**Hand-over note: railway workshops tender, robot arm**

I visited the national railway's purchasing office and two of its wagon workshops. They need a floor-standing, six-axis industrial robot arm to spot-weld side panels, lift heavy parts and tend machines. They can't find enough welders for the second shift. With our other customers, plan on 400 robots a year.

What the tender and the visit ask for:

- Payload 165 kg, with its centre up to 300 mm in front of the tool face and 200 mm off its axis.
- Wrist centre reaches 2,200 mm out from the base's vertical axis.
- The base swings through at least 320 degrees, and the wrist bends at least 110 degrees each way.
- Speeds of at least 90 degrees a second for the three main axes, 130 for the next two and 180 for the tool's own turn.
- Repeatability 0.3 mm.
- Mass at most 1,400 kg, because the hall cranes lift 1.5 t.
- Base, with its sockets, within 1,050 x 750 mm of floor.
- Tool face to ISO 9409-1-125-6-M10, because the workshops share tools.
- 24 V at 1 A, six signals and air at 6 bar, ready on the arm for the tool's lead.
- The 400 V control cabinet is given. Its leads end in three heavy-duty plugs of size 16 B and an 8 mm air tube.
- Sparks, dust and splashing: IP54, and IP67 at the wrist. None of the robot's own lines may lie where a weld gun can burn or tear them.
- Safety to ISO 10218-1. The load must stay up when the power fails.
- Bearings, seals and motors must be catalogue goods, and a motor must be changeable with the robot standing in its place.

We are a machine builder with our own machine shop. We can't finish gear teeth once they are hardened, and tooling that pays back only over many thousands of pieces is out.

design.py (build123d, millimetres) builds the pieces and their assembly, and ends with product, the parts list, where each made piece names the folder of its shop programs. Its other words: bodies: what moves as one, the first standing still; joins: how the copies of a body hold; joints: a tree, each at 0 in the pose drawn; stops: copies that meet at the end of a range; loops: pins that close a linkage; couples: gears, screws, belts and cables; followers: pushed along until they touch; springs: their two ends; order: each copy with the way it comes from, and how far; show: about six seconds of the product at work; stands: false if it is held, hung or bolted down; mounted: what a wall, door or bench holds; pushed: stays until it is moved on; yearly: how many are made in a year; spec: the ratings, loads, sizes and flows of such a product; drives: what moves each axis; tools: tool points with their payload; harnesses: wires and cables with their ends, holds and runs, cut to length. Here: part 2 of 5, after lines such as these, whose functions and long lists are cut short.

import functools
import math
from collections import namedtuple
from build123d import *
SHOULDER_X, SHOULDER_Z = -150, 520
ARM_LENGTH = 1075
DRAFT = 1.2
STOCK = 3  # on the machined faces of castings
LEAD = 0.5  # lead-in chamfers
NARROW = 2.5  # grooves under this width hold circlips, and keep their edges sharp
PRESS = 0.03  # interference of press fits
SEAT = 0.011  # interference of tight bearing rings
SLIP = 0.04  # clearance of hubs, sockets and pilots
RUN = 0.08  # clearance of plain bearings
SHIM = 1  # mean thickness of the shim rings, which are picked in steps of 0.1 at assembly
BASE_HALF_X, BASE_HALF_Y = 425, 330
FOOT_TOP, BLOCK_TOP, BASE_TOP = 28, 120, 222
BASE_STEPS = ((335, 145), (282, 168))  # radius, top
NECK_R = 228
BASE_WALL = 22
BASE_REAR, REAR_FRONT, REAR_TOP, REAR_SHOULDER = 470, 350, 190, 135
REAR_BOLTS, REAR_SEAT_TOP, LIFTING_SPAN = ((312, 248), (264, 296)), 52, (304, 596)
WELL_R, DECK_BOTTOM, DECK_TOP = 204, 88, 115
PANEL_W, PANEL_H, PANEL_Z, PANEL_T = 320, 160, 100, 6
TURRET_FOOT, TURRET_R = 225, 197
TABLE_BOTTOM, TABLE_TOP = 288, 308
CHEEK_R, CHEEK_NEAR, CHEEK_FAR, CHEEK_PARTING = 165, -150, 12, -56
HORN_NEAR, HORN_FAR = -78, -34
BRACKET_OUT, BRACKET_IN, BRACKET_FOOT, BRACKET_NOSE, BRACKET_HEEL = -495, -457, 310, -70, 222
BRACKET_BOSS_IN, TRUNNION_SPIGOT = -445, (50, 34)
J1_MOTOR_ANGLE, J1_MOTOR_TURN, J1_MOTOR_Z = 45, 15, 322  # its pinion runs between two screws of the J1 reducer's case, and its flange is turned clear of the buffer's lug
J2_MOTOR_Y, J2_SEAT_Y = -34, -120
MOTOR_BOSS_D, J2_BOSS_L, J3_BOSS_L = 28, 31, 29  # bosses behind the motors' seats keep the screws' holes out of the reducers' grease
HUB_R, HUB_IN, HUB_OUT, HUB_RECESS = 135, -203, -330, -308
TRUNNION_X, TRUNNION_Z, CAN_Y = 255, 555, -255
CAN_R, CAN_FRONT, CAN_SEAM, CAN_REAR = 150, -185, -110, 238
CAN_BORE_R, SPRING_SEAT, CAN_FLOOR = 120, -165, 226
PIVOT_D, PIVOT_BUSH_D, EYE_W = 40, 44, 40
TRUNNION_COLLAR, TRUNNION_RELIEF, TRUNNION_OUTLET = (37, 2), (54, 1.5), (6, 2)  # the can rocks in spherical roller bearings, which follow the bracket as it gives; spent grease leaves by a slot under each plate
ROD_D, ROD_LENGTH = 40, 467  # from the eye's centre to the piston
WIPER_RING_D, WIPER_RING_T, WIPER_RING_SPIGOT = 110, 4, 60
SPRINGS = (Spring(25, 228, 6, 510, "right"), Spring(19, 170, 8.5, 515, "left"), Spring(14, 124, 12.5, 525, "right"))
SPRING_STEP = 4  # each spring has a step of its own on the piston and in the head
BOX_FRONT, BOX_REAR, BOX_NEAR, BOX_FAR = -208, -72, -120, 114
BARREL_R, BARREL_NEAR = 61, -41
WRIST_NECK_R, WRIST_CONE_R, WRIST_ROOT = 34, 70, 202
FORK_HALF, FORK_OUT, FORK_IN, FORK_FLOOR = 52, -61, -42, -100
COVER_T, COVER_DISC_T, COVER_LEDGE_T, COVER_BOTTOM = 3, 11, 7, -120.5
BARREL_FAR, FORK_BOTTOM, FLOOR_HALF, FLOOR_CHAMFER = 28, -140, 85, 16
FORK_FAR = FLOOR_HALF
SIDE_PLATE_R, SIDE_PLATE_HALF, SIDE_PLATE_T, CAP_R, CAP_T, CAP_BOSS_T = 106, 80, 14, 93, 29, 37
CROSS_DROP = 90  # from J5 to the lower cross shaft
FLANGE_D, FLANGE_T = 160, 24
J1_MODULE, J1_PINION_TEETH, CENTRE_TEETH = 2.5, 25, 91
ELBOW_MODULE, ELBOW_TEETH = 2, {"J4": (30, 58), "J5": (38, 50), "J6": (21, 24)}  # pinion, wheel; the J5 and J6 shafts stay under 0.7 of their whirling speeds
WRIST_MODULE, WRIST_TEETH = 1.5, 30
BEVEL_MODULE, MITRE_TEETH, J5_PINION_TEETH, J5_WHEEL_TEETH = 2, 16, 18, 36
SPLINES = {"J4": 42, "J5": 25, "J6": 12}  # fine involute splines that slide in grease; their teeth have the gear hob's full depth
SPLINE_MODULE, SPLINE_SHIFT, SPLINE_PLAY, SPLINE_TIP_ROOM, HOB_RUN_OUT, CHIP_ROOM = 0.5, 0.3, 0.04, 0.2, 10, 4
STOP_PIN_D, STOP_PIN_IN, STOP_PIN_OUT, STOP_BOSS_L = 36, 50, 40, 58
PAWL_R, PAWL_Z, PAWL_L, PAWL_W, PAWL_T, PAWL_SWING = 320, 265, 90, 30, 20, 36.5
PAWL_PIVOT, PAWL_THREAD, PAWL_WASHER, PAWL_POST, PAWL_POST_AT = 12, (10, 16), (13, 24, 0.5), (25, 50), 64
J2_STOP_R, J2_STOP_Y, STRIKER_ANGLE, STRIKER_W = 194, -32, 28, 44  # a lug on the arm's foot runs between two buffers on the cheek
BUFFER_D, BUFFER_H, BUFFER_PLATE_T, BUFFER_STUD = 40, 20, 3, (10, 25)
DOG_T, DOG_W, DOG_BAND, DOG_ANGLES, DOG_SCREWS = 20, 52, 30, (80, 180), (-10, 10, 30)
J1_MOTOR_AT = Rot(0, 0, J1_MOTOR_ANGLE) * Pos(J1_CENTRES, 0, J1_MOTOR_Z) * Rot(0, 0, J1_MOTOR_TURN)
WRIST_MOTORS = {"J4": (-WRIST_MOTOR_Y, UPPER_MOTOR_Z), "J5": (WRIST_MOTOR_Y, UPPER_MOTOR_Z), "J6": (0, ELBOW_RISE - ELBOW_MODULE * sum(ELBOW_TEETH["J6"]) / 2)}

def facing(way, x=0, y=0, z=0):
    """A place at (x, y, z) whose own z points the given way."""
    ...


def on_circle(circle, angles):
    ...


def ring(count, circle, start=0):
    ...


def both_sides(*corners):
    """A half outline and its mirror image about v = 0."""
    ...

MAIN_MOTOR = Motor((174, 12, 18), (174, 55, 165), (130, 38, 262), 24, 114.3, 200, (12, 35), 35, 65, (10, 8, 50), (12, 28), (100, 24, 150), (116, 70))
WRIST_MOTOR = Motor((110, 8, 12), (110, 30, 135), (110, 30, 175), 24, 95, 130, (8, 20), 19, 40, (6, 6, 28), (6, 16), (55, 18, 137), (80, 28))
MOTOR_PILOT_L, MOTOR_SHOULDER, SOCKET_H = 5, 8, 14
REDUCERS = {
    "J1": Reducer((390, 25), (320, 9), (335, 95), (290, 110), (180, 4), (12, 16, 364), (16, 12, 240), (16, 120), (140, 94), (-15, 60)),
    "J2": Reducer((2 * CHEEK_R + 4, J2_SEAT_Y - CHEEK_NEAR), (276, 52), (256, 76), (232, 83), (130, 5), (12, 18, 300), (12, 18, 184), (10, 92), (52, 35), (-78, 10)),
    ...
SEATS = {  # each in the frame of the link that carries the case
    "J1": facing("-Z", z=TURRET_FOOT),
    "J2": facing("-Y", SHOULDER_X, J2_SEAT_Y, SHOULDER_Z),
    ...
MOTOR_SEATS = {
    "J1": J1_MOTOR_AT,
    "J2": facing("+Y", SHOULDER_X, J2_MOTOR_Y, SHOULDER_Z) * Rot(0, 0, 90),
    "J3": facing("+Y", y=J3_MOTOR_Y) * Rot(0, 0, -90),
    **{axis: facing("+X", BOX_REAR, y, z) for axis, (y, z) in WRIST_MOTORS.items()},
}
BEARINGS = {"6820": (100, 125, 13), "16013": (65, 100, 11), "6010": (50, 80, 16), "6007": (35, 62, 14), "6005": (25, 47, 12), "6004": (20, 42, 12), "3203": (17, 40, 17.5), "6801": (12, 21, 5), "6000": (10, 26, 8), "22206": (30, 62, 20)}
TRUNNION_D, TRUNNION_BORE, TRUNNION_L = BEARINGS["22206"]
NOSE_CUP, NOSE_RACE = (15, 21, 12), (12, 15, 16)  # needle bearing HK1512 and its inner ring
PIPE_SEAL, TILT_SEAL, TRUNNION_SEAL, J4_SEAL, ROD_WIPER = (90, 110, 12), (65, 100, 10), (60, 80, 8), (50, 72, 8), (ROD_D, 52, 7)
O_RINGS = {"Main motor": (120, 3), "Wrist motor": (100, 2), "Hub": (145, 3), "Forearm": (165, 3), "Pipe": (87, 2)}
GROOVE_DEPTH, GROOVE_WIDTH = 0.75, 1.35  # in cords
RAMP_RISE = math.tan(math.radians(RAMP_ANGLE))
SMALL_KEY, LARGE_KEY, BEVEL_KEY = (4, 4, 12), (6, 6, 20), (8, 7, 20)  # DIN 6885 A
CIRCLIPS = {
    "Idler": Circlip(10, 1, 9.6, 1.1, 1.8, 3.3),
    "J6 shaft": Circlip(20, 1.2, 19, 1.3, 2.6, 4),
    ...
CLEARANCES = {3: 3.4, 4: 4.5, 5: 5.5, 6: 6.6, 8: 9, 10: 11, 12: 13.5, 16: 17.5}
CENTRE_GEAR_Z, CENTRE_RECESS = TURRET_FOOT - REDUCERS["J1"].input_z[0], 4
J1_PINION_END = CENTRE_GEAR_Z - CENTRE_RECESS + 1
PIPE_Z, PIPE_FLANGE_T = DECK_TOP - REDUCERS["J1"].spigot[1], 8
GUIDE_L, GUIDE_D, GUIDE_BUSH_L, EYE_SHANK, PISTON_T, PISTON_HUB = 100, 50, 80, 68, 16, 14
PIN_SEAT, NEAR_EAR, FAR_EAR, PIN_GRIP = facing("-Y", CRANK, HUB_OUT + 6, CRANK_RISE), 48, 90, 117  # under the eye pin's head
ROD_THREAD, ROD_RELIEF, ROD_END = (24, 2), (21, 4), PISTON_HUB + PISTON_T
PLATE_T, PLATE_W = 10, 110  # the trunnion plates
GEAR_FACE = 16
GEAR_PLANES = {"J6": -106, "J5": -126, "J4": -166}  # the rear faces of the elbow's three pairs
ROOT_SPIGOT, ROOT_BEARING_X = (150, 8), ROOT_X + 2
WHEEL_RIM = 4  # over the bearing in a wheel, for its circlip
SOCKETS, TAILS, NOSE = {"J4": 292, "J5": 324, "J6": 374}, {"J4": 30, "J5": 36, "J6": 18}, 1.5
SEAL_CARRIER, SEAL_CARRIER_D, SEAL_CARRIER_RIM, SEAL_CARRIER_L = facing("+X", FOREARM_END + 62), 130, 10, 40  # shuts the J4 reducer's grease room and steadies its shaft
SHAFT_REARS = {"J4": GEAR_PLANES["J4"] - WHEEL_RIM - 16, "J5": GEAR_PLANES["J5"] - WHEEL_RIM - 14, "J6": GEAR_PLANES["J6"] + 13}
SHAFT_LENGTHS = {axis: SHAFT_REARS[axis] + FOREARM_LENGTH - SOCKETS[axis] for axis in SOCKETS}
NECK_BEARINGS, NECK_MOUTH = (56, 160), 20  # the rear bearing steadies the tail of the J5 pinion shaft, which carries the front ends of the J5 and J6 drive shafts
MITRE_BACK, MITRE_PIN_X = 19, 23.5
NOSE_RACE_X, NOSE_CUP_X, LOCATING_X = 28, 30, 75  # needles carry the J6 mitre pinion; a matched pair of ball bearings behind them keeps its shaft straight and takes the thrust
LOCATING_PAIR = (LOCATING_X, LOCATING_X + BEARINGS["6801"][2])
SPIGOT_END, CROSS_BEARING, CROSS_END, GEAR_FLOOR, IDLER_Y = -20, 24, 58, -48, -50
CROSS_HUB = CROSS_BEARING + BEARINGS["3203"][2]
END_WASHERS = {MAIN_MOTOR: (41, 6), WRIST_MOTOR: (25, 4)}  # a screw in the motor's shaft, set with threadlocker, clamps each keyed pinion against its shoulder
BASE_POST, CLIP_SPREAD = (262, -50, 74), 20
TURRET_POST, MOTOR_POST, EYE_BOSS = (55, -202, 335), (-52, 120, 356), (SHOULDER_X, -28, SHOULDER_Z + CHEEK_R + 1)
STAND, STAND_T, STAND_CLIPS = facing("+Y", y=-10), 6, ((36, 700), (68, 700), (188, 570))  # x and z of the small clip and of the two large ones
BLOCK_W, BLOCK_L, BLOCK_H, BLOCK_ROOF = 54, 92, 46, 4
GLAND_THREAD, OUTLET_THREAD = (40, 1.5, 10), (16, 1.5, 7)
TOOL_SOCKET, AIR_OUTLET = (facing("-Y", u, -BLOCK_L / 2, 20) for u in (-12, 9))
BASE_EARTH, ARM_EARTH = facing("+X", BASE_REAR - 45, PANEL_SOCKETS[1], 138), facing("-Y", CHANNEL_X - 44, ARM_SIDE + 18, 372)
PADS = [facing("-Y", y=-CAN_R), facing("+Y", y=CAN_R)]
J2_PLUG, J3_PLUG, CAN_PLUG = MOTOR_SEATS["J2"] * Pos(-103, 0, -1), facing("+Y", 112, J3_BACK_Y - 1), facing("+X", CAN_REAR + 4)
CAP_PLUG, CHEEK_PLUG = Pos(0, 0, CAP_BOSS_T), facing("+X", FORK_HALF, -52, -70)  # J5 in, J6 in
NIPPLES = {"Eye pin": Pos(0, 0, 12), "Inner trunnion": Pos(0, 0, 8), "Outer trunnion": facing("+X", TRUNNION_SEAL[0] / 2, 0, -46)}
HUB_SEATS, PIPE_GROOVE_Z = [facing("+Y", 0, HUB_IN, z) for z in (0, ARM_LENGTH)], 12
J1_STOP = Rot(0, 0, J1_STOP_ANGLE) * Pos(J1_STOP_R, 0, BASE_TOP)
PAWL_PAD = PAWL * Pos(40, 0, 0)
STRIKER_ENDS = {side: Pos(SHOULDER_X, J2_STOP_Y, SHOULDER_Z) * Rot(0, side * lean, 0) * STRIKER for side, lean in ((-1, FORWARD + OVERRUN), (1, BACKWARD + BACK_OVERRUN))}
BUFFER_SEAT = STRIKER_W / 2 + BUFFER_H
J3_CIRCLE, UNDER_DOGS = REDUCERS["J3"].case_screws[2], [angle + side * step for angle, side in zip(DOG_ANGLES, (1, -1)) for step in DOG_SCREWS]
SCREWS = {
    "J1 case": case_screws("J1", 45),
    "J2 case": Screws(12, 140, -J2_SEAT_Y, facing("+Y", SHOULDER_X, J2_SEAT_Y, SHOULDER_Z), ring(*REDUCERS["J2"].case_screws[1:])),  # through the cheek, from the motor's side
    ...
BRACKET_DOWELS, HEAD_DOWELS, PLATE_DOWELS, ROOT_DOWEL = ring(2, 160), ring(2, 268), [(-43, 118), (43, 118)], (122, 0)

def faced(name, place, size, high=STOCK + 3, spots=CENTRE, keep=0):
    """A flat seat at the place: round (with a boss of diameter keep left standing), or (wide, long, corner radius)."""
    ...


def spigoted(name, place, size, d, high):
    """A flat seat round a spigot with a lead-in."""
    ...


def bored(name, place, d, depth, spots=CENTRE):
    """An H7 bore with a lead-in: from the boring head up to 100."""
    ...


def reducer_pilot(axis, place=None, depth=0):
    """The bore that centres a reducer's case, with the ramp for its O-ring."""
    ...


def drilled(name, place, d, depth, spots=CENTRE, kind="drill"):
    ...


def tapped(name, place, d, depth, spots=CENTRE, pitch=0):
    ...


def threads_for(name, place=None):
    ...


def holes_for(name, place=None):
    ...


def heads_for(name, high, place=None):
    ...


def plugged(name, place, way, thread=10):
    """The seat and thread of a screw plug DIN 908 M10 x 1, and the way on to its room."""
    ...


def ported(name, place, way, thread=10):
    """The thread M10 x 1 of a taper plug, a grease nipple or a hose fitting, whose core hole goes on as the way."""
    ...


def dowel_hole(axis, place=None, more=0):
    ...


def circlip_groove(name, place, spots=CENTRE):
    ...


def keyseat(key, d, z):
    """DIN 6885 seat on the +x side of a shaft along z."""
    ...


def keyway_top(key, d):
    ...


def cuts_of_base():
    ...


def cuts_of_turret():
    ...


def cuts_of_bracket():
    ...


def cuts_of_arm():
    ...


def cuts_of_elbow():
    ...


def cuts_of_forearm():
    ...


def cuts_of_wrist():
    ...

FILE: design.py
def cuts_of_tilt():
    shafts, floor, far = [(0, 0), (0, -CROSS_DROP)], facing("-Y", y=GEAR_FLOOR), SCREWS["Side plate"].place
    pilot_bore = reducer_pilot("J6")
    return [
        faced("cover seat", facing("-Y", 0, FORK_OUT, COVER_BOTTOM - 0.5 + 100), (2 * FLOOR_HALF + 30, 200, 10), FLOOR_HALF + FORK_OUT + 1),
        faced("gear pocket", floor * Pos(0, -CROSS_DROP / 2, 0), (52, CROSS_DROP + 52, 26), GEAR_FLOOR - FORK_OUT),
        bored("cross shaft bearings", floor, BEARINGS["3203"][1], -GEAR_FLOOR - CROSS_BEARING, shafts),
        faced("ways of the mitre gears", facing("-Y", y=-4), 35.5, CROSS_BEARING - 4, shafts),
        circlip_groove("Cross shaft", facing("-Y", y=-CROSS_HUB), shafts),
        drilled("idler pin", floor, 10, 10, [(0, -CROSS_DROP / 2)], "ream"),
        threads_for("Cover"),
        faced("side plate seat", far * Pos(0, 105, 0), (2 * FLOOR_HALF + 20, 100, 10)),
        faced("room of the J5 reducer", facing("+Y", y=BARREL_FAR - 1), REDUCERS["J5"].flange[0] + 4, FORK_FAR - BARREL_FAR + 1),
        threads_for("Side plate"),
        drilled("side plate dowels", far, 10, 12, PLATE_DOWELS, "ream"),
        faced("spigot's end", facing("+Y", y=SPIGOT_END), 94),
        spigoted("spigot", facing("+Y", y=FORK_IN), 2 * BARREL_R + 4, TILT_SEAL[0] + SEAT, SPIGOT_END - FORK_IN),
        faced("J6 reducer seat", SEATS["J6"], (2 * FLOOR_HALF + 40, 2 * FLOOR_HALF + 50, 40), 8),
        pilot_bore,
        drilled("grease way to the gear pocket", SEATS["J6"] * Pos(0, 0, pilot_bore.floor), 8, 16, [(0, -(FORK_OUT + GEAR_FLOOR) / 2)]),
        faced("bevel room", facing("-Z", z=18 - CROSS_DROP), 38, 56),
        threads_for("J6 case"),
        ported("J6 grease inlet", CHEEK_PLUG, 28),
    ]


def cuts_of_pad(pad, screws, down):
    """A trunnion's seat on the can; down is the way of the floor along the pad's y."""
    (relief, under), (wide, deep) = TRUNNION_RELIEF, TRUNNION_OUTLET
    return [
        faced("trunnion pad", pad, (140, 140, 10)),
        bored("trunnion bearing", pad, TRUNNION_BORE - SEAT, TRUNNION_L),
        faced("bearing relief", pad * Pos(0, 0, -TRUNNION_L - under), relief, under),
        faced("grease outlet", pad * Pos(0, 50 * down, -deep), (wide, 32, wide / 2), deep),
        threads_for(screws),
    ]


ORIGIN = Pos(0, 0, 0)
TOOL_FACE = Pos(0, 0, FLANGE_T)
CUTS = {
    "Base": cuts_of_base(),
    "Turret": cuts_of_turret(),
    "Balancer bracket": cuts_of_bracket(),
    "Lower arm": cuts_of_arm(),
    "Elbow housing": cuts_of_elbow(),
    "Forearm": cuts_of_forearm(),
    "Wrist body": cuts_of_wrist(),
    "Tilt housing": cuts_of_tilt(),
    "Balancer can": [
        faced("rim", SCREWS["Head"].place, 2 * CAN_R + 10),
        threads_for("Head"),
        drilled("dowels", SCREWS["Head"].place, 12, 22, HEAD_DOWELS, "ream"),
        *plugged("springs' grease plug", CAN_PLUG, 16, 16),
        *cuts_of_pad(PADS[0], "Outer plate", -1),
        *cuts_of_pad(PADS[1], "Inner plate", 1),
    ],
    "Balancer head": [
        faced("guide's end", facing("+X", CAN_FRONT + GUIDE_L), 80),
        faced("rim", facing("+X", CAN_SEAM), 2 * CAN_R + 10, keep=120),
        *[faced("spring seat", facing("+X", SPRING_SEAT - k * SPRING_STEP), spring.outside + 3, 8, keep=74) for k, spring in enumerate(SPRINGS)],
        bored("guide bush", facing("+X", CAN_FRONT + GUIDE_L), GUIDE_D, GUIDE_L + 1),
        drilled("dowels", facing("+X", CAN_SEAM), 12, 22, HEAD_DOWELS, "ream"),
        heads_for("Head", 27),
        holes_for("Head"),
        faced("wiper ring's seat", facing("-X", CAN_FRONT + 1), WIPER_RING_D + 2, 2),
        bored("wiper ring", facing("-X", CAN_FRONT + 1), WIPER_RING_SPIGOT, WIPER_RING_T),
    ],
    "Trunnion plate": [bored("seal", Pos(0, 0, PLATE_T), TRUNNION_SEAL[1], PLATE_T + 1)],
    "Stop pawl": [faced("washer's seat", Pos(0, 0, PAWL_T - PAWL_WASHER[2] - 0.2), PAWL_WASHER[1] + 1, 1), drilled("pivot", Pos(0, 0, PAWL_T), PAWL_PIVOT + 0.1, PAWL_T + 1)],
    "Stop dog": [drilled("screws", Pos(0, 0, DOG_T), CLEARANCES[16], DOG_T + 1, on_circle(J3_CIRCLE, DOG_SCREWS))],
    "Cable stand": [holes_for("Stand", ORIGIN), threads_for("Stand clip", Pos(0, 0, STAND_T))],
    "Rod eye": [bored("bush", Pos(0, 0, EYE_W / 2), PIVOT_BUSH_D, EYE_W + 1), tapped("rod", facing("+X", EYE_SHANK), ROD_THREAD[0], 34, pitch=ROD_THREAD[1])],
    "Side plate": [
        faced("inner face", facing("-Z", 0, 17), (2 * SIDE_PLATE_R + 30, 280, 10), 8),
        reducer_pilot("J5", facing("-Z"), REDUCERS["J5"].pilot[1] + 1),
        drilled("dowels", facing("-Z"), 10, SIDE_PLATE_T + 1, [(u, -v) for u, v in PLATE_DOWELS], "ream"),
        *[cut for name, high in (("J5 case", CAP_T - SIDE_PLATE_T + 2), ("Side plate", 2)) for cut in (heads_for(name, high, ORIGIN), holes_for(name, ORIGIN))],
        ported("J5 grease inlet", CAP_PLUG, 18, 16),
    ],
    "Gear cover": [
        heads_for("Cover", COVER_DISC_T - COVER_T, ORIGIN),
        holes_for("Cover", ORIGIN),
        faced("label pocket", Pos(0, COVER_BOTTOM + 8.5, COVER_LEDGE_T - 1.5), (70, 10, 3), 2),
        faced("slot in the hub", Pos(0, 0, COVER_DISC_T - 1.5), (32, 5, 2), 2),
        faced("dimples in the hub", Pos(0, 0, COVER_DISC_T - 1.5), 6, 2, ring(2, 22, 90)),
        drilled("idler pin", facing("-Z"), 8.1, 4, [(0, CROSS_DROP / 2)]),
    ],
    "Conduit block": [
        faced("hole of the gland", Pos(0, 0, BLOCK_H - BLOCK_ROOF - 1), GLAND_THREAD[0] + 0.4, BLOCK_ROOF + 1),
        holes_for("Block", ORIGIN),
        faced("hollow", facing("-Z", z=BLOCK_H - BLOCK_ROOF), (BLOCK_W - 7, BLOCK_L - 12, 6), BLOCK_H - BLOCK_ROOF),
        faced("way to the motors", facing("-Z", 32, 0, 38), (44, 34, 8), 38),
        *[tapped("outlet", place, OUTLET_THREAD[0], 14, pitch=OUTLET_THREAD[1]) for place in (TOOL_SOCKET, AIR_OUTLET)],
    ],
    # The tool face follows ISO 9409-1-125-6-M10.
    "Tool flange": [heads_for("J6 output", 8, ORIGIN), holes_for("J6 output", ORIGIN), tapped("tool screws", TOOL_FACE, 10, 16, ring(6, 125, 30)), drilled("tool dowel", TOOL_FACE, 10, 12, [(62.5, 0)], "ream"), dowel_hole("J6", TOOL_FACE * Pos(0, 0, -8), 9)],
    "Cable pipe": [holes_for("Pipe", facing("-Z"))],
    "Centre gear": [heads_for("Centre gear", 8, ORIGIN), holes_for("Centre gear", ORIGIN)],
    "Inner trunnion": [holes_for("Inner trunnion", ORIGIN), ported("grease nipple", NIPPLES["Inner trunnion"], 100, 8)],
    "Outer trunnion": [threads_for("Outer trunnion", ORIGIN), ported("grease nipple", NIPPLES["Outer trunnion"], 34, 8), drilled("grease way", facing("-Z", z=-94), 6, 48)],
    "Eye pin": [ported("grease nipple", NIPPLES["Eye pin"], 86, 8), drilled("grease way", facing("+Y", 0, PIVOT_D / 2, -(NEAR_EAR + FAR_EAR) / 2), 4, PIVOT_D / 2)],
    "Bearing sleeve": [drilled("grease ways", facing("+X", 24, 0, 15), 8, 49)],
    "J4 drive shaft": [keyseat(LARGE_KEY, 50, 14)],
    "J5 drive shaft": [keyseat(LARGE_KEY, 35, 13)],
    "J6 drive shaft": [keyseat(LARGE_KEY, 20, 16)],
    "J6 wrist shaft": [drilled("cross pin", facing("+X", 6, 0, MITRE_PIN_X), 4, 13, kind="ream")],
    "J6 mitre pinion": [drilled("cross pin", facing("+X", 10, 0, MITRE_PIN_X), 4, 21, kind="ream")],
    "Cross shaft": [keyseat(SMALL_KEY, 12, CROSS_END - 8)],
    "J5 bevel wheel": [keyseat(BEVEL_KEY, 25, 40)],
    "J6 mitre wheel": [keyseat(SMALL_KEY, 12, 39)],
}

# ======================================================================== Turned pieces: from start along z, steps of (diameter, where it ends); a bore of 0 is solid

Round = namedtuple("Round", "start outside inside noses mouths rounded", defaults=((), (LEAD, LEAD), (LEAD, LEAD), False))  # noses, mouths: the lead-ins at both ends, outside and inside
Spur = namedtuple("Spur", "module teeth start end bore key set_screw")  # set_screw: its z on the hub, or None on a wheel without one
Bevel = namedtuple("Bevel", "teeth mate face")  # the apex lies at z = 0
BACKLASH, BEVEL_ADDENDUM, BEVEL_DEDENDUM = 0.03, 0.8, 1  # in modules; the flanks are ground or lapped after hardening


def tip(module, teeth):
    return module * (teeth + 2)


def pinion_length(axis):
    return BOX_REAR - MOTOR_SHOULDER - GEAR_PLANES[axis] + GEAR_FACE


def washer_seat(motor):
    return motor.shaft_l - MOTOR_SHOULDER + 0.5


def pinion_bore(motor, length):
    return [(motor.shaft, washer_seat(motor)), (END_WASHERS[motor][0] + 1, length)]


def end_washer(motor):
    return Round(0, [END_WASHERS[motor]], [(CLEARANCES[motor.centre_thread[0]], END_WASHERS[motor][1])], mouths=(0, 0))


def groove_from(name, z):
    return CIRCLIPS[name].groove, z + CIRCLIPS[name].wide


def wheel_seat(name, number):
    """The steps of a wheel's bore that hold a bearing behind a circlip."""
    bore, outside, wide = BEARINGS[number]
    return [(outside + 0.2, WHEEL_RIM - CIRCLIPS[name].wide), (CIRCLIPS[name].groove, WHEEL_RIM), (outside - SEAT, WHEEL_RIM + wide)]


def socket_bore(axis):
    """The tube's own bore is the splines' minor diameter; a groove behind them takes the broach's chips."""
    d, end = SPLINES[axis], SHAFT_LENGTHS[axis]
    return [(d - 2, end - TAILS[axis] - CHIP_ROOM), (d + 0.5, end - TAILS[axis]), (d - 2, end)]


def splined_tail(axis, shaft):
    """The last steps of a wrist's shaft: its own diameter, a neck for the hob, and the splines' tips."""
    d, start = SPLINES[axis], SOCKETS[axis] - 2
    return [(shaft, start - HOB_RUN_OUT), (d - 2.6, start), (d - SPLINE_TIP_ROOM, SOCKETS[axis] + TAILS[axis])]


def trunnion_nose(pad):
    """The journal, a push fit in its bearing, and the collar that bears on the inner ring alone."""
    return [(TRUNNION_D, pad + 0.2), (TRUNNION_COLLAR[0], pad + TRUNNION_COLLAR[1])]


PINION_TIPS, WHEEL_TIPS = ({axis: tip(ELBOW_MODULE, teeth[k]) for axis, teeth in ELBOW_TEETH.items()} for k in (0, 1))
WRIST_TIP, WRIST_GEAR_L = tip(WRIST_MODULE, WRIST_TEETH), CROSS_END - CROSS_HUB
J1_PINION_L = J1_MOTOR_Z - MOTOR_SHOULDER - J1_PINION_END
OUTER_PAD, INNER_PAD = BRACKET_BOSS_IN - TRUNNION_SPIGOT[1] - (CAN_Y - CAN_R), CAN_Y + CAN_R - HORN_FAR
ROD_FREE = ROD_LENGTH - EYE_SHANK - PISTON_HUB
J5_TAIL, CIRCLIP_X, LOCATING_END = SOCKETS["J5"] + TAILS["J5"], NECK_BEARINGS[1] + BEARINGS["6005"][2], LOCATING_PAIR[1] + BEARINGS["6801"][2]
NOSE_SPACERS = LOCATING_X - NOSE_RACE_X - NOSE_RACE[2], LOCATING_X - NOSE_CUP_X - NOSE_CUP[2]
SPACER_L, SLEEVE_L = NECK_BEARINGS[1] - NECK_BEARINGS[0] - BEARINGS["6005"][2], WRIST_ROOT - REDUCERS["J4"].spigot[1] - CIRCLIP_X - SHIM
PIPE_L = TABLE_TOP + 2 - PIPE_Z
ROUNDS = {
    "Cable pipe": Round(-PIPE_FLANGE_T, [(130, 0), (PIPE_SEAL[0], PIPE_GROOVE_Z), (O_RINGS["Pipe"][0], PIPE_GROOVE_Z + GROOVE_WIDTH * O_RINGS["Pipe"][1]), (PIPE_SEAL[0], PIPE_L)], [(80, PIPE_L)]),
    "Pipe liner": Round(-PIPE_FLANGE_T - 5, [(79.6, PIPE_L - 30), (80 + 2 * PRESS, PIPE_L), (88, PIPE_L + 8)], [(70, PIPE_L + 8)], mouths=(4, 8), rounded=True),

    "Centre gear": Round(-CENTRE_RECESS, [(tip(J1_MODULE, CENTRE_TEETH), 16), (107, 22), (100 + SEAT, 35)], [(REDUCERS["J1"].input[0], 0), (93, 35)]),
    "J1 pinion": Round(0, [(54, J1_PINION_L - 22), (tip(J1_MODULE, J1_PINION_TEETH), J1_PINION_L)], pinion_bore(MAIN_MOTOR, J1_PINION_L)),
    **{f"{axis} pinion": Round(0, [(36, pinion_length(axis) - GEAR_FACE), (PINION_TIPS[axis], pinion_length(axis))], pinion_bore(WRIST_MOTOR, pinion_length(axis))) for axis in WRIST_MOTORS},
    "Large end washer": end_washer(MAIN_MOTOR),
    "Small end washer": end_washer(WRIST_MOTOR),
    "J4 wheel": Round(0, [(WHEEL_TIPS["J4"], GEAR_FACE), (72, 44), (58, GEAR_PLANES["J4"] - ROOT_BEARING_X)], [*wheel_seat("J4 wheel", "6007"), (55, WHEEL_RIM + 16), (50, GEAR_PLANES["J4"] - ROOT_BEARING_X)]),
    "J5 wheel": Round(0, [(WHEEL_TIPS["J5"], GEAR_FACE), (54, 38), (44, 40 + WHEEL_RIM)], [*wheel_seat("J5 wheel", "6004"), (35, 40 + WHEEL_RIM)]),
    "J6 wheel": Round(-13, [(38, 0), (WHEEL_TIPS["J6"], GEAR_FACE), (29, 20 + WHEEL_RIM)], [(20, 20 + WHEEL_RIM)]),
    # The drive shafts are precision tube, bought straight to 0.5 a metre, with 1.5 to 2 of air between one and the next; J6's is bought ground to h6.
    "J4 drive shaft": Round(0, [(50 - SLIP, SHAFT_REARS["J4"] - ROOT_BEARING_X), (50 + SEAT, SHAFT_REARS["J4"] - ROOT_BEARING_X + BEARINGS["6010"][2]), (54, SHAFT_LENGTHS["J4"] - 48), (J4_SEAL[0], SHAFT_LENGTHS["J4"])], socket_bore("J4"), (LEAD, NOSE), (LEAD, NOSE)),
    "J5 drive shaft": Round(0, [(35 - SLIP, 26), (35 + SEAT, 40), groove_from("J5 shaft", 40), (36, SHAFT_LENGTHS["J5"])], socket_bore("J5"), mouths=(LEAD, NOSE)),
    "J6 drive shaft": Round(0, [(20 - SLIP, 37), (20, 49), groove_from("J6 shaft", 49), (20, SHAFT_LENGTHS["J6"])], socket_bore("J6"), (LEAD, 0), (LEAD, NOSE)),
    "J6 wrist shaft": Round(11, [(12 + SEAT, LOCATING_END + 1), *splined_tail("J6", 12)], noses=(LEAD, NOSE)),
    "J5 pinion shaft": Round(38, [(31, NECK_BEARINGS[0] - SHIM), (25 + SEAT, CIRCLIP_X), groove_from("Neck", CIRCLIP_X), *splined_tail("J5", 25 - SLIP)], [(NOSE_CUP[1] - SEAT, LOCATING_END), (17, LOCATING_END + 2), (14.5, J5_TAIL - 11), (16 - PRESS, J5_TAIL)], noses=(LEAD, NOSE)),
    "Inner nose spacer": Round(0, [(14.8, NOSE_SPACERS[0])], [(12.5, NOSE_SPACERS[0])], (0.3, 0.3), (0, 0)),
    "Outer nose spacer": Round(0, [(20.8, NOSE_SPACERS[1])], [(18, NOSE_SPACERS[1])], (0.3, 0.3), (0, 0)),
    "Seal carrier": Round(0, [(SEAL_CARRIER_D + 2 * PRESS, SEAL_CARRIER_RIM), (86, SEAL_CARRIER_L)], [(64, 26), (J4_SEAL[0] + 1, SEAL_CARRIER_L - J4_SEAL[2]), (J4_SEAL[1], SEAL_CARRIER_L)]),
    "J5 bevel wheel": Round(24, [(25 + SEAT, 54)], [(40, 18.5), (0, 54)]),
    "J6 mitre pinion": Round(MITRE_BACK, [(20, NOSE_RACE_X)], [(12, NOSE_RACE_X)]),
    "Cross shaft": Round(MITRE_BACK, [(22, CROSS_BEARING - SHIM), (17 + SEAT, CROSS_HUB), (12 + PRESS, CROSS_END)]),
    "J6 mitre wheel": Round(MITRE_BACK, [(18, 25), (12 + PRESS, 51)]),
    "Wrist spur gear": Round(0, [(22, WRIST_GEAR_L - 9), (WRIST_TIP, WRIST_GEAR_L)], [(12, WRIST_GEAR_L)]),
    "Idler gear": Round(-1, [(WRIST_TIP, 8)], [(23, 0), (26 - SEAT, 8)]),
    "Idler pin": Round(-7.5, [(10 + PRESS, -2), (13, 0), (10, 8), groove_from("Idler", 8), (10, 10.5), (8, 14)]),
    "Stop pin": Round(-STOP_PIN_IN, [(STOP_PIN_D + PRESS, 0), (STOP_PIN_D, STOP_PIN_OUT)], noses=(1, 1)),
    "Bearing spacer": Round(0, [(31, SPACER_L)], [(25.2, SPACER_L)]),
    "Outer spacer": Round(0, [(46.8, SPACER_L)], [(41, SPACER_L)]),
    "Bearing sleeve": Round(0, [(46.8, SLEEVE_L)], [(41, SLEEVE_L)]),
    "Tool flange": Round(0, [(FLANGE_D, FLANGE_T)], [(REDUCERS["J6"].spigot[0], FLANGE_T - 8), (80, FLANGE_T)], noses=(6, 2), rounded=True),
    "Eye pin": Round(-PIN_GRIP - 6, [(35 - SLIP, -PIN_GRIP - CIRCLIPS["Eye pin"].wide), (CIRCLIPS["Eye pin"].groove, -PIN_GRIP), (35 + PRESS, 0.5 - FAR_EAR), (PIVOT_D - RUN, -NEAR_EAR), (PIVOT_D + PRESS, 0), (56, 12)], noses=(LEAD, 5), rounded=True),
    "Outer trunnion": Round(OUTER_PAD - TRUNNION_L, [*trunnion_nose(OUTER_PAD), (TRUNNION_SEAL[0], -TRUNNION_SPIGOT[1]), (TRUNNION_SPIGOT[0] - SLIP, 0)]),
    "Inner trunnion": Round(INNER_PAD - TRUNNION_L, [*trunnion_nose(INNER_PAD), (TRUNNION_SEAL[0] - SLIP, 0), (98, 8)]),
    "Balancer rod": Round(-ROD_END, [(ROD_THREAD[0], -ROD_RELIEF[1]), (ROD_RELIEF[0], 0), (ROD_D - RUN, ROD_FREE), (ROD_RELIEF[0], ROD_FREE + ROD_RELIEF[1]), (ROD_THREAD[0], ROD_FREE + ROD_END)]),
    "Piston": Round(-PISTON_HUB, [*((SPRINGS[k].outside - 2 * SPRINGS[k].wire - 2, -k * SPRING_STEP) for k in (2, 1, 0)), (SPRINGS[0].outside, PISTON_T)], [(ROD_THREAD[0], PISTON_T)]),
    "Wiper ring": Round(0.5 - WIPER_RING_T, [(WIPER_RING_SPIGOT + 2 * PRESS, 0), (WIPER_RING_D, WIPER_RING_T)], [(ROD_WIPER[1], WIPER_RING_T)]),
}
SPURS = {
    "Centre gear": Spur(J1_MODULE, CENTRE_TEETH, -CENTRE_RECESS, 16, 0, None, None),
    "J1 pinion": Spur(J1_MODULE, J1_PINION_TEETH, J1_PINION_L - 22, J1_PINION_L, MAIN_MOTOR.shaft, MAIN_MOTOR.key, None),
    **{f"{axis} pinion": Spur(ELBOW_MODULE, ELBOW_TEETH[axis][0], pinion_length(axis) - GEAR_FACE, pinion_length(axis), WRIST_MOTOR.shaft, WRIST_MOTOR.key, None) for axis in WRIST_MOTORS},
    "J4 wheel": Spur(ELBOW_MODULE, ELBOW_TEETH["J4"][1], 0, GEAR_FACE, 50, LARGE_KEY, 32),
    "J5 wheel": Spur(ELBOW_MODULE, ELBOW_TEETH["J5"][1], 0, GEAR_FACE, 35, LARGE_KEY, 28),
    "J6 wheel": Spur(ELBOW_MODULE, ELBOW_TEETH["J6"][1], 0, GEAR_FACE, 20, LARGE_KEY, -7),
    "Wrist spur gear": Spur(WRIST_MODULE, WRIST_TEETH, WRIST_GEAR_L - 9, WRIST_GEAR_L, 12, SMALL_KEY, None),
    "Idler gear": Spur(WRIST_MODULE, WRIST_TEETH, -1, 8, 0, None, None),
}
BEVELS = {
    "J5 pinion shaft": Bevel(J5_PINION_TEETH, J5_WHEEL_TEETH, 6.5),
    "J5 bevel wheel": Bevel(J5_WHEEL_TEETH, J5_PINION_TEETH, 6.5),
    **{name: Bevel(MITRE_TEETH, MITRE_TEETH, 7.5) for name in ("J6 mitre pinion", "Cross shaft", "J6 mitre wheel")},
}
SPLINED_TAILS, SPLINED_SOCKETS = {"J5 pinion shaft": "J5", "J6 wrist shaft": "J6"}, {f"{axis} drive shaft": axis for axis in SPLINES}


# ======================================================================== Sketches and features that pieces share


def outline(*corners):
    """A closed sketch through corners (u, v), or (u, v, radius) where one is rounded."""
    if sum(a[0] * b[1] - a[1] * b[0] for a, b in zip(corners, corners[1:] + corners[:1])) < 0:
        corners = corners[::-1]
    with BuildSketch() as sketch:
        Polygon(*[c[:2] for c in corners], align=None)
        for u, v, radius in (c for c in corners if len(c) > 2):
            fillet(sketch.vertices().sort_by_distance((u, v, 0))[0], radius)
    return sketch.sketch


def disc(radius):
    with BuildSketch() as sketch:
        Circle(radius)
    return sketch.sketch


def oblong(wide, high, radius):
    with BuildSketch() as sketch:
        RectangleRounded(wide, high, radius)
    return sketch.sketch


def drafted(sketch, place, up, down=0, edge=0, draft=DRAFT):
    """The sketch drawn up and down from its plane with draft; the far edges are rounded."""
    face = place * sketch.face()
    with BuildPart() as body:
        for start, height in ((face, up), (-face, down)):
            if height:
                extrude(start, height, taper=draft)
                if edge:
                    fillet(body.faces().sort_by(Axis(start.center(), start.normal_at()))[-1].edges(), edge)
    return body.part


def spun(place, *corners):
    """A body of revolution about the place's z through corners (radius, z) or (radius, z, rounding)."""
    with BuildPart() as body:
        revolve(Plane.XZ * outline(*corners), Axis.Z)
    return place * body.part


def rod(d, start, end):
    return Pos(0, 0, start) * Solid.make_cylinder(d / 2, end - start)


def cutter(cut):
    """What one spot of a machined feature takes away."""
    if cut.kind == "pocket":
        wide, long, radius = cut.size
        with BuildPart() as pocket:
            with BuildSketch(Plane.XY.offset(cut.floor)):
                SlotOverall(long, wide, rotation=90) if 2 * radius == wide else RectangleRounded(wide, long, radius)
            extrude(amount=cut.top - cut.floor)
        return pocket.part
    r, inner = cut.size / 2, cut.extra / 2
    if cut.kind == "bore":
        return spun(ORIGIN, (0, cut.floor), (r, cut.floor), (r, -(cut.ramp or LEAD)), (r + (cut.ramp * RAMP_RISE or LEAD), 0), (0, 0))
    if cut.kind == "tap":
        core, bottom = r - cut.extra / 2, cut.floor - 2 * cut.extra
        return spun(ORIGIN, (0, bottom), (core, bottom), (core, cut.floor), (r, cut.floor), (r, 0), (0, 0))
    if cut.kind == "port":
        return spun(ORIGIN, (0, cut.floor), (r - 0.5, cut.floor), (r - 0.5, -cut.extra), (r, -cut.extra), (r, 0), (0, 0))
    if cut.kind == "spigot":
        return spun(ORIGIN, (inner, 0), (r, 0), (r, cut.top), (inner - 2 * LEAD, cut.top), (inner, cut.top - 2 * LEAD))
    return spun(ORIGIN, (inner, cut.floor), (r, cut.floor), (r, cut.top), (inner, cut.top))


def cutters(cut):
    shape = cutter(cut)
    return [cut.place * Pos(u, v, 0) * shape for u, v in cut.spots]


def machine(name):
    """Cuts the piece's seats, then its bores, then its holes from the part that is being built."""
    for kinds in (("seat", "pocket", "spigot"), ("bore",), ("drill", "ream", "tap", "port", "groove")):
        if shapes := [shape for cut in CUTS.get(name, ()) if cut.kind in kinds for shape in cutters(cut)]:
            add(shapes, mode=Mode.SUBTRACT)


def contour(start, steps, way=1, leads=(LEAD, LEAD)):
    """Corners (radius, z) of a row of steps, with a lead-in on each edge that stands out but a circlip groove's; way is -1 in a bore."""
    corners, ends = [], [start, *(z for d, z in steps)]
    narrow = [k for k in range(1, len(steps) - 1) if ends[k + 1] - ends[k] < NARROW and way * steps[k - 1][0] > way * steps[k][0] < way * steps[k + 1][0]]
    for k, (d, end) in enumerate(steps):
        r, edges = d / 2, []
        for other, lead in zip((k - 1, k + 1), leads):
            if 0 <= other < len(steps):
                lead = LEAD * (way * (d - steps[other][0]) >= 2 and other not in narrow)
            edges.append(lead * (d > 0 and end - ends[k] > 3 * LEAD))
        corners += [(r - way * edges[0], ends[k]), (r, ends[k] + edges[0]), (r, end - edges[1]), (r - way * edges[1], end)]
    return list(dict.fromkeys(corners))


def on_cone(gear, height, share=1):
    """(radius, z) of a point that high over the pitch cone at the teeth's large end, moved toward the apex to that share."""
    angle, r = math.atan2(gear.teeth, gear.mate), BEVEL_MODULE * gear.teeth / 2
    return share * (r + height * math.cos(angle)), share * (r / math.tan(angle) - height * math.sin(angle))


def small_end(gear):
    return 1 - gear.face / (BEVEL_MODULE * math.hypot(gear.teeth, gear.mate) / 2)


def profile(name):
    """The outside and the bore of a turned piece; a bevel gear's head stands before its steps."""
    piece = ROUNDS[name]
    outside = contour(piece.start, piece.outside, 1, piece.noses)
    if name in BEVELS:
        gear, high, low = BEVELS[name], BEVEL_ADDENDUM * BEVEL_MODULE, -(BEVEL_DEDENDUM + 0.3) * BEVEL_MODULE
        heel = on_cone(gear, low)
        outside = [on_cone(gear, high, small_end(gear)), on_cone(gear, high), heel, (heel[0], piece.start), (piece.outside[0][0] / 2, piece.start), *(c for c in outside if c[1] > piece.start + LEAD)]
    start, end = outside[0][1], outside[-1][1]
    return outside, contour(start, piece.inside or [(0, end)], -1, piece.mouths)


def rounding(name, a, b):
    """The radius of the edge between two corners of a turned piece, or 0 where it is straight."""
    across, along = abs(a[0] - b[0]), abs(a[1] - b[1])
    return along if ROUNDS[name].rounded and min(across, along) > 2 * LEAD else 0


def half_tooth(module, teeth, r, thinned=BACKLASH):
    """Half the angle that a 20 degree involute tooth takes at radius r."""
    pressure = math.radians(20)
    here = math.acos(min(1, module * teeth / 2 * math.cos(pressure) / r))
    return (math.pi / 2 - thinned) / teeth + math.tan(pressure) - pressure - math.tan(here) + here


def spline_teeth(axis):
    return round((SPLINES[axis] - SPLINE_TIP_ROOM) / SPLINE_MODULE - 2 - 2 * SPLINE_SHIFT)


def spline_section(axis, play=0):
    """The room in a splined socket; with play, the teeth of its shaft."""
    teeth, thinned = spline_teeth(axis), play / SPLINE_MODULE - 2 * SPLINE_SHIFT * math.tan(math.radians(20))
    root, top = (SPLINES[axis] - SPLINE_TIP_ROOM) / 2 - 2.25 * SPLINE_MODULE, SPLINES[axis] / 2

    def flank(k, side):
        return [Vector(r, 0).rotate(Axis.Z, 360 * k / teeth + side * math.degrees(half_tooth(SPLINE_MODULE, teeth, r, thinned))) for r in (root, (root + top) / 2, top)]

    with BuildSketch() as section:
        with BuildLine():
            for k in range(teeth):
                rising, falling = flank(k, -1), flank(k, 1)
                ThreePointArc(*rising)
                Line(rising[2], falling[2])
                ThreePointArc(*reversed(falling))
                Line(falling[0], flank(k + 1, -1)[0])
        make_face()
    return section.sketch


def spline_gaps(axis, start):
    """What the hob takes off a shaft's tail, which begins at start."""
    with BuildPart() as gaps:
        with BuildSketch(Plane.XY.offset(start)):
            Circle(SPLINES[axis] / 2 + 1)
            add(spline_section(axis, SPLINE_PLAY), mode=Mode.SUBTRACT)
        extrude(amount=TAILS[axis] + 2)
    return gaps.part


def spur_gaps(gear):
    pitch = gear.module * gear.teeth / 2
    root, top = pitch - 1.25 * gear.module, pitch + 1.05 * gear.module
    low = max(root, pitch * math.cos(math.radians(20)))

    def flank(r, side):
        angle = math.pi / gear.teeth - half_tooth(gear.module, gear.teeth, r)
        return r * math.cos(angle), side * r * math.sin(angle)

    with BuildPart() as gap:
        with BuildSketch(Plane.XY.offset(gear.start)):
            with BuildLine():
                for side in (1, -1):
                    ThreePointArc(flank(low, side), flank((low + top) / 2, side), flank(top, side))
                Polyline(*dict.fromkeys([flank(low, 1), flank(root, 1), flank(root, -1), flank(low, -1)]))
                Polyline(flank(top, 1), (top + 1, 0), flank(top, -1))
            make_face()
        extrude(amount=gear.end - gear.start)
    return [Rot(0, 0, 360 * (k + 0.5) / gear.teeth) * gap.part for k in range(gear.teeth)]


def bevel_flank(gear):
    """Root, middle and top of a flank at the teeth's large end, by the equivalent spur gear; the gap lies on +x."""
    teeth = gear.teeth * math.hypot(gear.teeth, gear.mate) / gear.mate
    points = []
    for height in (-BEVEL_DEDENDUM, 0, BEVEL_ADDENDUM + 0.35):
        r = BEVEL_MODULE * (teeth / 2 + height)
        angle = (math.pi / teeth - half_tooth(BEVEL_MODULE, teeth, r)) * teeth / gear.teeth
        radius, z = on_cone(gear, height * BEVEL_MODULE)
        points.append(Vector(radius * math.cos(angle), radius * math.sin(angle), z))
    return points


def bevel_gap(gear):
    root, middle, top = bevel_flank(gear)
    normal = (top - root).cross(Vector(0, 1, 0))
    middle *= root.dot(normal) / middle.dot(normal)
    other = [Vector(p.X, -p.Y, p.Z) for p in (root, middle, top)]
    sections = []
    for share in (small_end(gear) - 0.25, 1.1):
        with BuildLine() as section:
            ThreePointArc(root * share, middle * share, top * share)
            Line(top * share, other[2] * share)
            ThreePointArc(*(p * share for p in reversed(other)))
            Line(other[0] * share, root * share)
        sections.append(section.wire())
    return Solid.make_loft(sections, ruled=True)


def hub_radius(name):
    return next(d for d, end in ROUNDS[name].outside if end > SPURS[name].set_screw) / 2


def turned(name):
    """A turned piece, with its teeth, splines, keyway, set screw's thread and machined features."""
    outside, inside = profile(name)
    corners = [*outside, *reversed(inside)]
    with BuildPart() as piece:
        with BuildSketch(Plane.XZ):
            with BuildLine():
                for a, b in zip(corners, corners[1:] + corners[:1]):
                    RadiusArc(a, b, -radius) if (radius := rounding(name, a, b)) else Line(a, b)
            make_face()
        revolve()
        if name in SPURS:
            gear = SPURS[name]
            add(spur_gaps(gear), mode=Mode.SUBTRACT)
            if gear.key:
                Box(keyway_top(gear.key, gear.bore), gear.key[0], 300, align=(Align.MIN, Align.CENTER, Align.CENTER), mode=Mode.SUBTRACT)
            if gear.set_screw:
                add(facing("+Y", z=gear.set_screw) * rod(6, 0, hub_radius(name) + 1), mode=Mode.SUBTRACT)
        if name in BEVELS:
            gear = BEVELS[name]
            gap = bevel_gap(gear)
            add([Rot(0, 0, 360 * (k + 0.5) / gear.teeth) * gap for k in range(gear.teeth)], mode=Mode.SUBTRACT)
        if axis := SPLINED_TAILS.get(name):
            add(spline_gaps(axis, SOCKETS[axis] - 2), mode=Mode.SUBTRACT)
        if axis := SPLINED_SOCKETS.get(name):
            extrude(Pos(0, 0, SHAFT_LENGTHS[axis] - TAILS[axis]) * spline_section(axis), TAILS[axis], mode=Mode.SUBTRACT)
        machine(name)
    return piece.part


# ======================================================================== Castings, with their stock, and the rooms that cores leave in them

OCTAGON = both_sides((-BASE_HALF_X - 20, 132), (-225, BASE_HALF_Y + 20), (162, BASE_HALF_Y + 20), (REAR_FRONT + 20, 142))


@functools.cache
def base_skin():
    floor = Pos(0, 0, -STOCK)
    (outer_r, outer_top), (inner_r, inner_top) = BASE_STEPS
    with BuildPart() as skin:
        add(drafted(oblong(1000, 760, 5), floor, FOOT_TOP + STOCK))
        add(drafted(outline(*OCTAGON), floor, BLOCK_TOP + STOCK, edge=4))
        fillet(skin.faces().filter_by_position(Axis.Z, FOOT_TOP - 0.1, FOOT_TOP + 0.1)[0].inner_wires()[0].edges(), 12)
        add(drafted(disc(outer_r + 3), floor, outer_top + STOCK, edge=4))
        add(drafted(oblong(356, 680, 5), floor, outer_top + STOCK + 2, edge=4))  # pads for the lifting threads
        add(drafted(oblong(2 * BASE_HALF_X, 2 * BASE_HALF_Y, 6), floor, BASE_TOP), mode=Mode.INTERSECT)
        add(spun(Pos(), (0, BLOCK_TOP), (inner_r + 1, BLOCK_TOP), (inner_r, inner_top, 4), (NECK_R + 2, inner_top, 24), (NECK_R, BASE_TOP, 4), (0, BASE_TOP)))
        for side in (1, -1):  # raised seats of the rear floor bolts
            add(drafted(outline((196, side * 322, 4), (338, side * 322, 4), (338, side * 150), (196, side * 250)), floor, REAR_SEAT_TOP + STOCK, edge=3))
        add(drafted(disc(42), J1_STOP * Pos(0, 0, outer_top - BASE_TOP), BASE_TOP + STOCK - outer_top, edge=4))  # boss of the stop pin
        add(drafted(disc(STOP_PIN_D / 2 - STOCK), J1_STOP * Pos(0, 0, 2 * STOCK), 0, STOP_PIN_IN + STOCK, edge=2), mode=Mode.SUBTRACT)
        # the cable box across the rear, with a lower shoulder at each end
        rear = floor * Pos((REAR_FRONT + BASE_REAR) / 2, 0, 0)
        add(drafted(oblong(BASE_REAR - REAR_FRONT - 2, 2 * BASE_HALF_Y - 4, 6), rear, REAR_SHOULDER + STOCK, edge=4))
        add(drafted(oblong(BASE_REAR - REAR_FRONT - 14, 600, 10), rear, REAR_TOP + STOCK, edge=4))
        add(drafted(oblong(290, PANEL_W + 16, 6), floor * Pos(BASE_REAR - 139, 0, 0), REAR_TOP - 2, edge=4))  # cable tunnel and panel seat
        add(drafted(oblong(56, 54, 6), facing("-Z", -BASE_HALF_X, 0, BLOCK_TOP + 5), 75), mode=Mode.SUBTRACT)  # notch in the front
    return skin.part


@functools.cache
def base_rooms():
    """The hollow under the deck with its ribs, the reducer's well and the way to the panel"""
    low = Pos(0, 0, -STOCK - 1)
    half_x, half_y = BASE_HALF_X - BASE_WALL, BASE_HALF_Y - BASE_WALL
    with BuildPart() as room:
        add(drafted(outline(*both_sides((26 - half_x, 168, 20), (-236, half_y, 20), (172, half_y, 20), (REAR_FRONT - 10, 140, 20))), low, DECK_BOTTOM + 1, edge=8))
        add(spun(Pos(), (WELL_R + 20, 60), (WELL_R + 22, 140, 8), (252, 140, 8), (260, 120, 8), (300, 120, 8), (302, 60)))  # gallery under the steps
        for angle in (60, 120, 180, 240, 300):
            add(drafted(oblong(260, 24, 8), Rot(0, 0, angle) * facing("-Z", 285, 0, 145), 133, edge=4), mode=Mode.SUBTRACT)
        add(drafted(oblong(222, PANEL_W - 36, 16), low * Pos(BASE_REAR - 130, 0, 0), REAR_TOP - 20, edge=8))
        add(drafted(oblong(70, 540, 16), low * Pos((REAR_FRONT + BASE_REAR) / 2, 0, 0), REAR_TOP - 26, edge=8))
        add(drafted(oblong(PANEL_W - 50, PANEL_H - 48, 14), facing("-X", BASE_REAR + 12, 0, PANEL_Z), 50))
        add(drafted(oblong(30, 120, 10), facing("-Z", *BASE_POST[:2], REAR_TOP), REAR_TOP - BASE_POST[2] + STOCK), mode=Mode.SUBTRACT)  # post for the cable clips
        add(drafted(oblong(136, 60, 6), BASE_EARTH * Pos(0, 18, 0), STOCK, 24), mode=Mode.SUBTRACT)  # the earth bar, under the tunnel's roof
        add(spun(Pos(), (0, 60), (86, 60), (88, DECK_TOP + 7), (WELL_R - 2, DECK_TOP + 7, 8), (WELL_R + 1, BASE_TOP + 1), (0, BASE_TOP + 1)))
    return room.part


@functools.cache
def base_heels():
    """The two rear corners slope in toward the floor."""
    with BuildPart() as heels:
        for y in (BASE_HALF_Y + 5, -PANEL_W / 2 - 20):
            extrude(facing("-Y", y=y) * outline((BASE_HALF_X + 22, -STOCK - 1), (BASE_REAR + 2, -STOCK - 1), (BASE_REAR + 2, 72)), BASE_HALF_Y - PANEL_W / 2 - 15)
    return heels.part


def motor_bosses(axis, long):
    return [drafted(disc(MOTOR_BOSS_D / 2), MOTOR_SEATS[axis] * Pos(u, v, 0), 0, long, edge=2) for u, v in SCREWS[f"{axis} motor"].spots]


@functools.cache
def turret_skin():
    table, middle = Pos(0, 0, TABLE_BOTTOM), facing("-Y", y=CHEEK_PARTING)
    near, far = CHEEK_PARTING - J2_SEAT_Y + STOCK, CHEEK_FAR - CHEEK_PARTING
    plan = outline((-268, 100, 20), (-254, -98, 20), (-84, -234, 30), (-78, BRACKET_OUT, 8), (BRACKET_HEEL + 2, BRACKET_OUT, 8), (BRACKET_HEEL + 10, -300, 60), (288, -130, 40), (288, -10, 40), (200, 190, 120), (40, 250, 120), (-130, 222, 120))
    with BuildPart() as skin:
        add(drafted(disc(TURRET_R + 1), table, 0, TABLE_BOTTOM - TURRET_FOOT + STOCK))
        add(drafted(plan, table, TABLE_TOP - TABLE_BOTTOM, edge=5))
        add(drafted(oblong(BRACKET_HEEL - BRACKET_NOSE, 44, 6), table * Pos((BRACKET_HEEL + BRACKET_NOSE) / 2, BRACKET_OUT + 23, 0), BRACKET_FOOT + STOCK - TABLE_BOTTOM))
        add(drafted(outline((-240, -106, 3), (-82, -232, 28), (-77, BRACKET_IN + 18, 3), (-63, BRACKET_IN + 18, 3), (-68, -225, 42), (-231, -95, 3)), table, TABLE_TOP + 9 - TABLE_BOTTOM, edge=2))  # rim along the table's edge
        add(drafted(oblong(30, 380, 10), table * Pos(BRACKET_HEEL - 20, -248, 0), 54, edge=6))  # rib under the can
        add(drafted(oblong(260, 290, 12), table * Pos(72, -300, 0), 0, 22, edge=6))  # haunch against the balancer's twist
        add(drafted(oblong(128, 156, 16), PAWL_PAD * Pos(0, 0, -2), 2 + STOCK))  # pad of the stop pawl
        add(drafted(oblong(182, 182, 22), J1_MOTOR_AT * Pos(0, 0, TABLE_BOTTOM - J1_MOTOR_Z), J1_MOTOR_Z + STOCK - TABLE_BOTTOM))
        for (x, y, top), wide, deep in ((TURRET_POST, 104, 44), (MOTOR_POST, 64, 28)):
            add(drafted(oblong(wide, deep, 8), table * Pos(x, y, 0), top + STOCK - TABLE_BOTTOM))
        # the cheek: a barrel with a step at its far end, on a pedestal; its near rim is the reducer's flange
        add(spun(facing("-Y", SHOULDER_X, CHEEK_PARTING, SHOULDER_Z), (0, -far - 10), (CHEEK_R - 28, -far - 10, 4), (CHEEK_R - 27, CHEEK_PARTING - STOCK, 2), (CHEEK_R - 2, CHEEK_PARTING - STOCK, 5), (CHEEK_R - 1, 0), (CHEEK_R - 2, near), (0, near)))
        add(drafted(outline((-252, TABLE_BOTTOM + 5), (-256, 420), (-60, 420), (-64, TABLE_BOTTOM + 5)), middle, 42, far - 6))
        add(drafted(oblong(196, 124, 14), Pos(-148, -46, TABLE_TOP - 1), 12, draft=42))  # its blend into the table
        # the lugs of the J2 buffers; the rear one leans on the horn and carries the cable stand
        top = J2_STOP_R + BUFFER_D / 2 + 2
        for side, back in ((-1, [(72, top - 6, 8), (112, 110)]), (1, [(80, top, 20), (196, 176), (100, 95)])):
            lug = outline((side * BUFFER_SEAT, 150), (side * BUFFER_SEAT, top, 2), *((side * u, *rest) for u, *rest in back))
            add(drafted(lug, STRIKER_ENDS[side] * facing("-Y"), BUFFER_D / 2, BUFFER_D / 2, draft=0))
        add(drafted(outline((26, -566, 6), (90, -566, 6), (90, -590, 6), (54, -632, 6), (26, -632, 6)), STAND * Pos(0, 0, -4), 4 + STOCK))
        add(drafted(outline((-236, TABLE_BOTTOM + 5), (-262, TABLE_BOTTOM + 5), (-258, 372, 10), (-284, 384, 4), (-284, 402, 4), (-236, 414, 4)), facing("-Y", y=44), 44, 44, edge=3))
        add(drafted(disc(24), Pos(*EYE_BOSS) * Pos(0, 0, -20), 20))  # boss for an eye bolt
        for x in (-195, -150, -105):  # ribs on the motor side
            add(drafted(outline((0, TABLE_BOTTOM + 5), (135, TABLE_BOTTOM + 5), (14, 356), (0, 356)), facing("+X", x), 8, 8))
        # the horn that carries the inner trunnion, with an arch for the conduit
        horn = outline((-40, 450), (135, 450, 40), (150, TABLE_BOTTOM + 5), (272, TABLE_BOTTOM + 5), (TRUNNION_X + 34, TRUNNION_Z + 30, 30), (-40, 560))
        add(drafted(horn, middle, CHEEK_PARTING - HORN_NEAR - 3, HORN_FAR - CHEEK_PARTING - 3, edge=5))
        add(drafted(disc(52), facing("-Y", TRUNNION_X, CHEEK_PARTING, TRUNNION_Z), CHEEK_PARTING - HORN_NEAR + STOCK, HORN_FAR - CHEEK_PARTING + STOCK))
    return skin.part

@functools.cache
def turret_rooms():
    """The rooms of the J2 reducer and motor, and of the J1 gears"""
    seat, motor, bore = -J2_SEAT_Y, -J2_MOTOR_Y, REDUCERS["J2"].pilot[0] / 2 - STOCK
    with BuildPart() as room:
        add(spun(facing("-Y", SHOULDER_X, 0, SHOULDER_Z), (0, -30), (126, -30), (120, motor - STOCK, 6), (46, motor - STOCK), (46, 62), (bore - 1, 62, 3), (bore, seat + 20), (0, seat + 20)))
        add(motor_bosses("J2", J2_BOSS_L), mode=Mode.SUBTRACT)
        add(spun(Pos(), (0, TURRET_FOOT - 5), (157, TURRET_FOOT - 5), (156, 282, 8), (82, 282, 8), (81, 260), (44, 260), (43, TABLE_TOP + 15), (0, TABLE_TOP + 15)))
        add(drafted(oblong(60, 50, 12), facing("-X", -52, -46, 334), 182, edge=10))  # the pedestal's hollow
    return room.part


def arm_side():
    """The lower arm seen along its axes: two hubs and the beam that runs along their fronts."""
    r = HUB_R
    with BuildSketch() as side:
        with Locations((0, 0), (0, ARM_LENGTH)):
            Circle(r)
        add(outline((-r, 0), (6, 0), (6, 300, 800), (30, 640, 800), (30, 800, 300), (120, ARM_LENGTH), (-r, ARM_LENGTH)))
        fillet(side.vertices().sort_by_distance((6, r, 0))[0], 30)
        fillet(side.vertices().sort_by_distance((90, ARM_LENGTH - 100, 0))[0], 150)
    return side.sketch
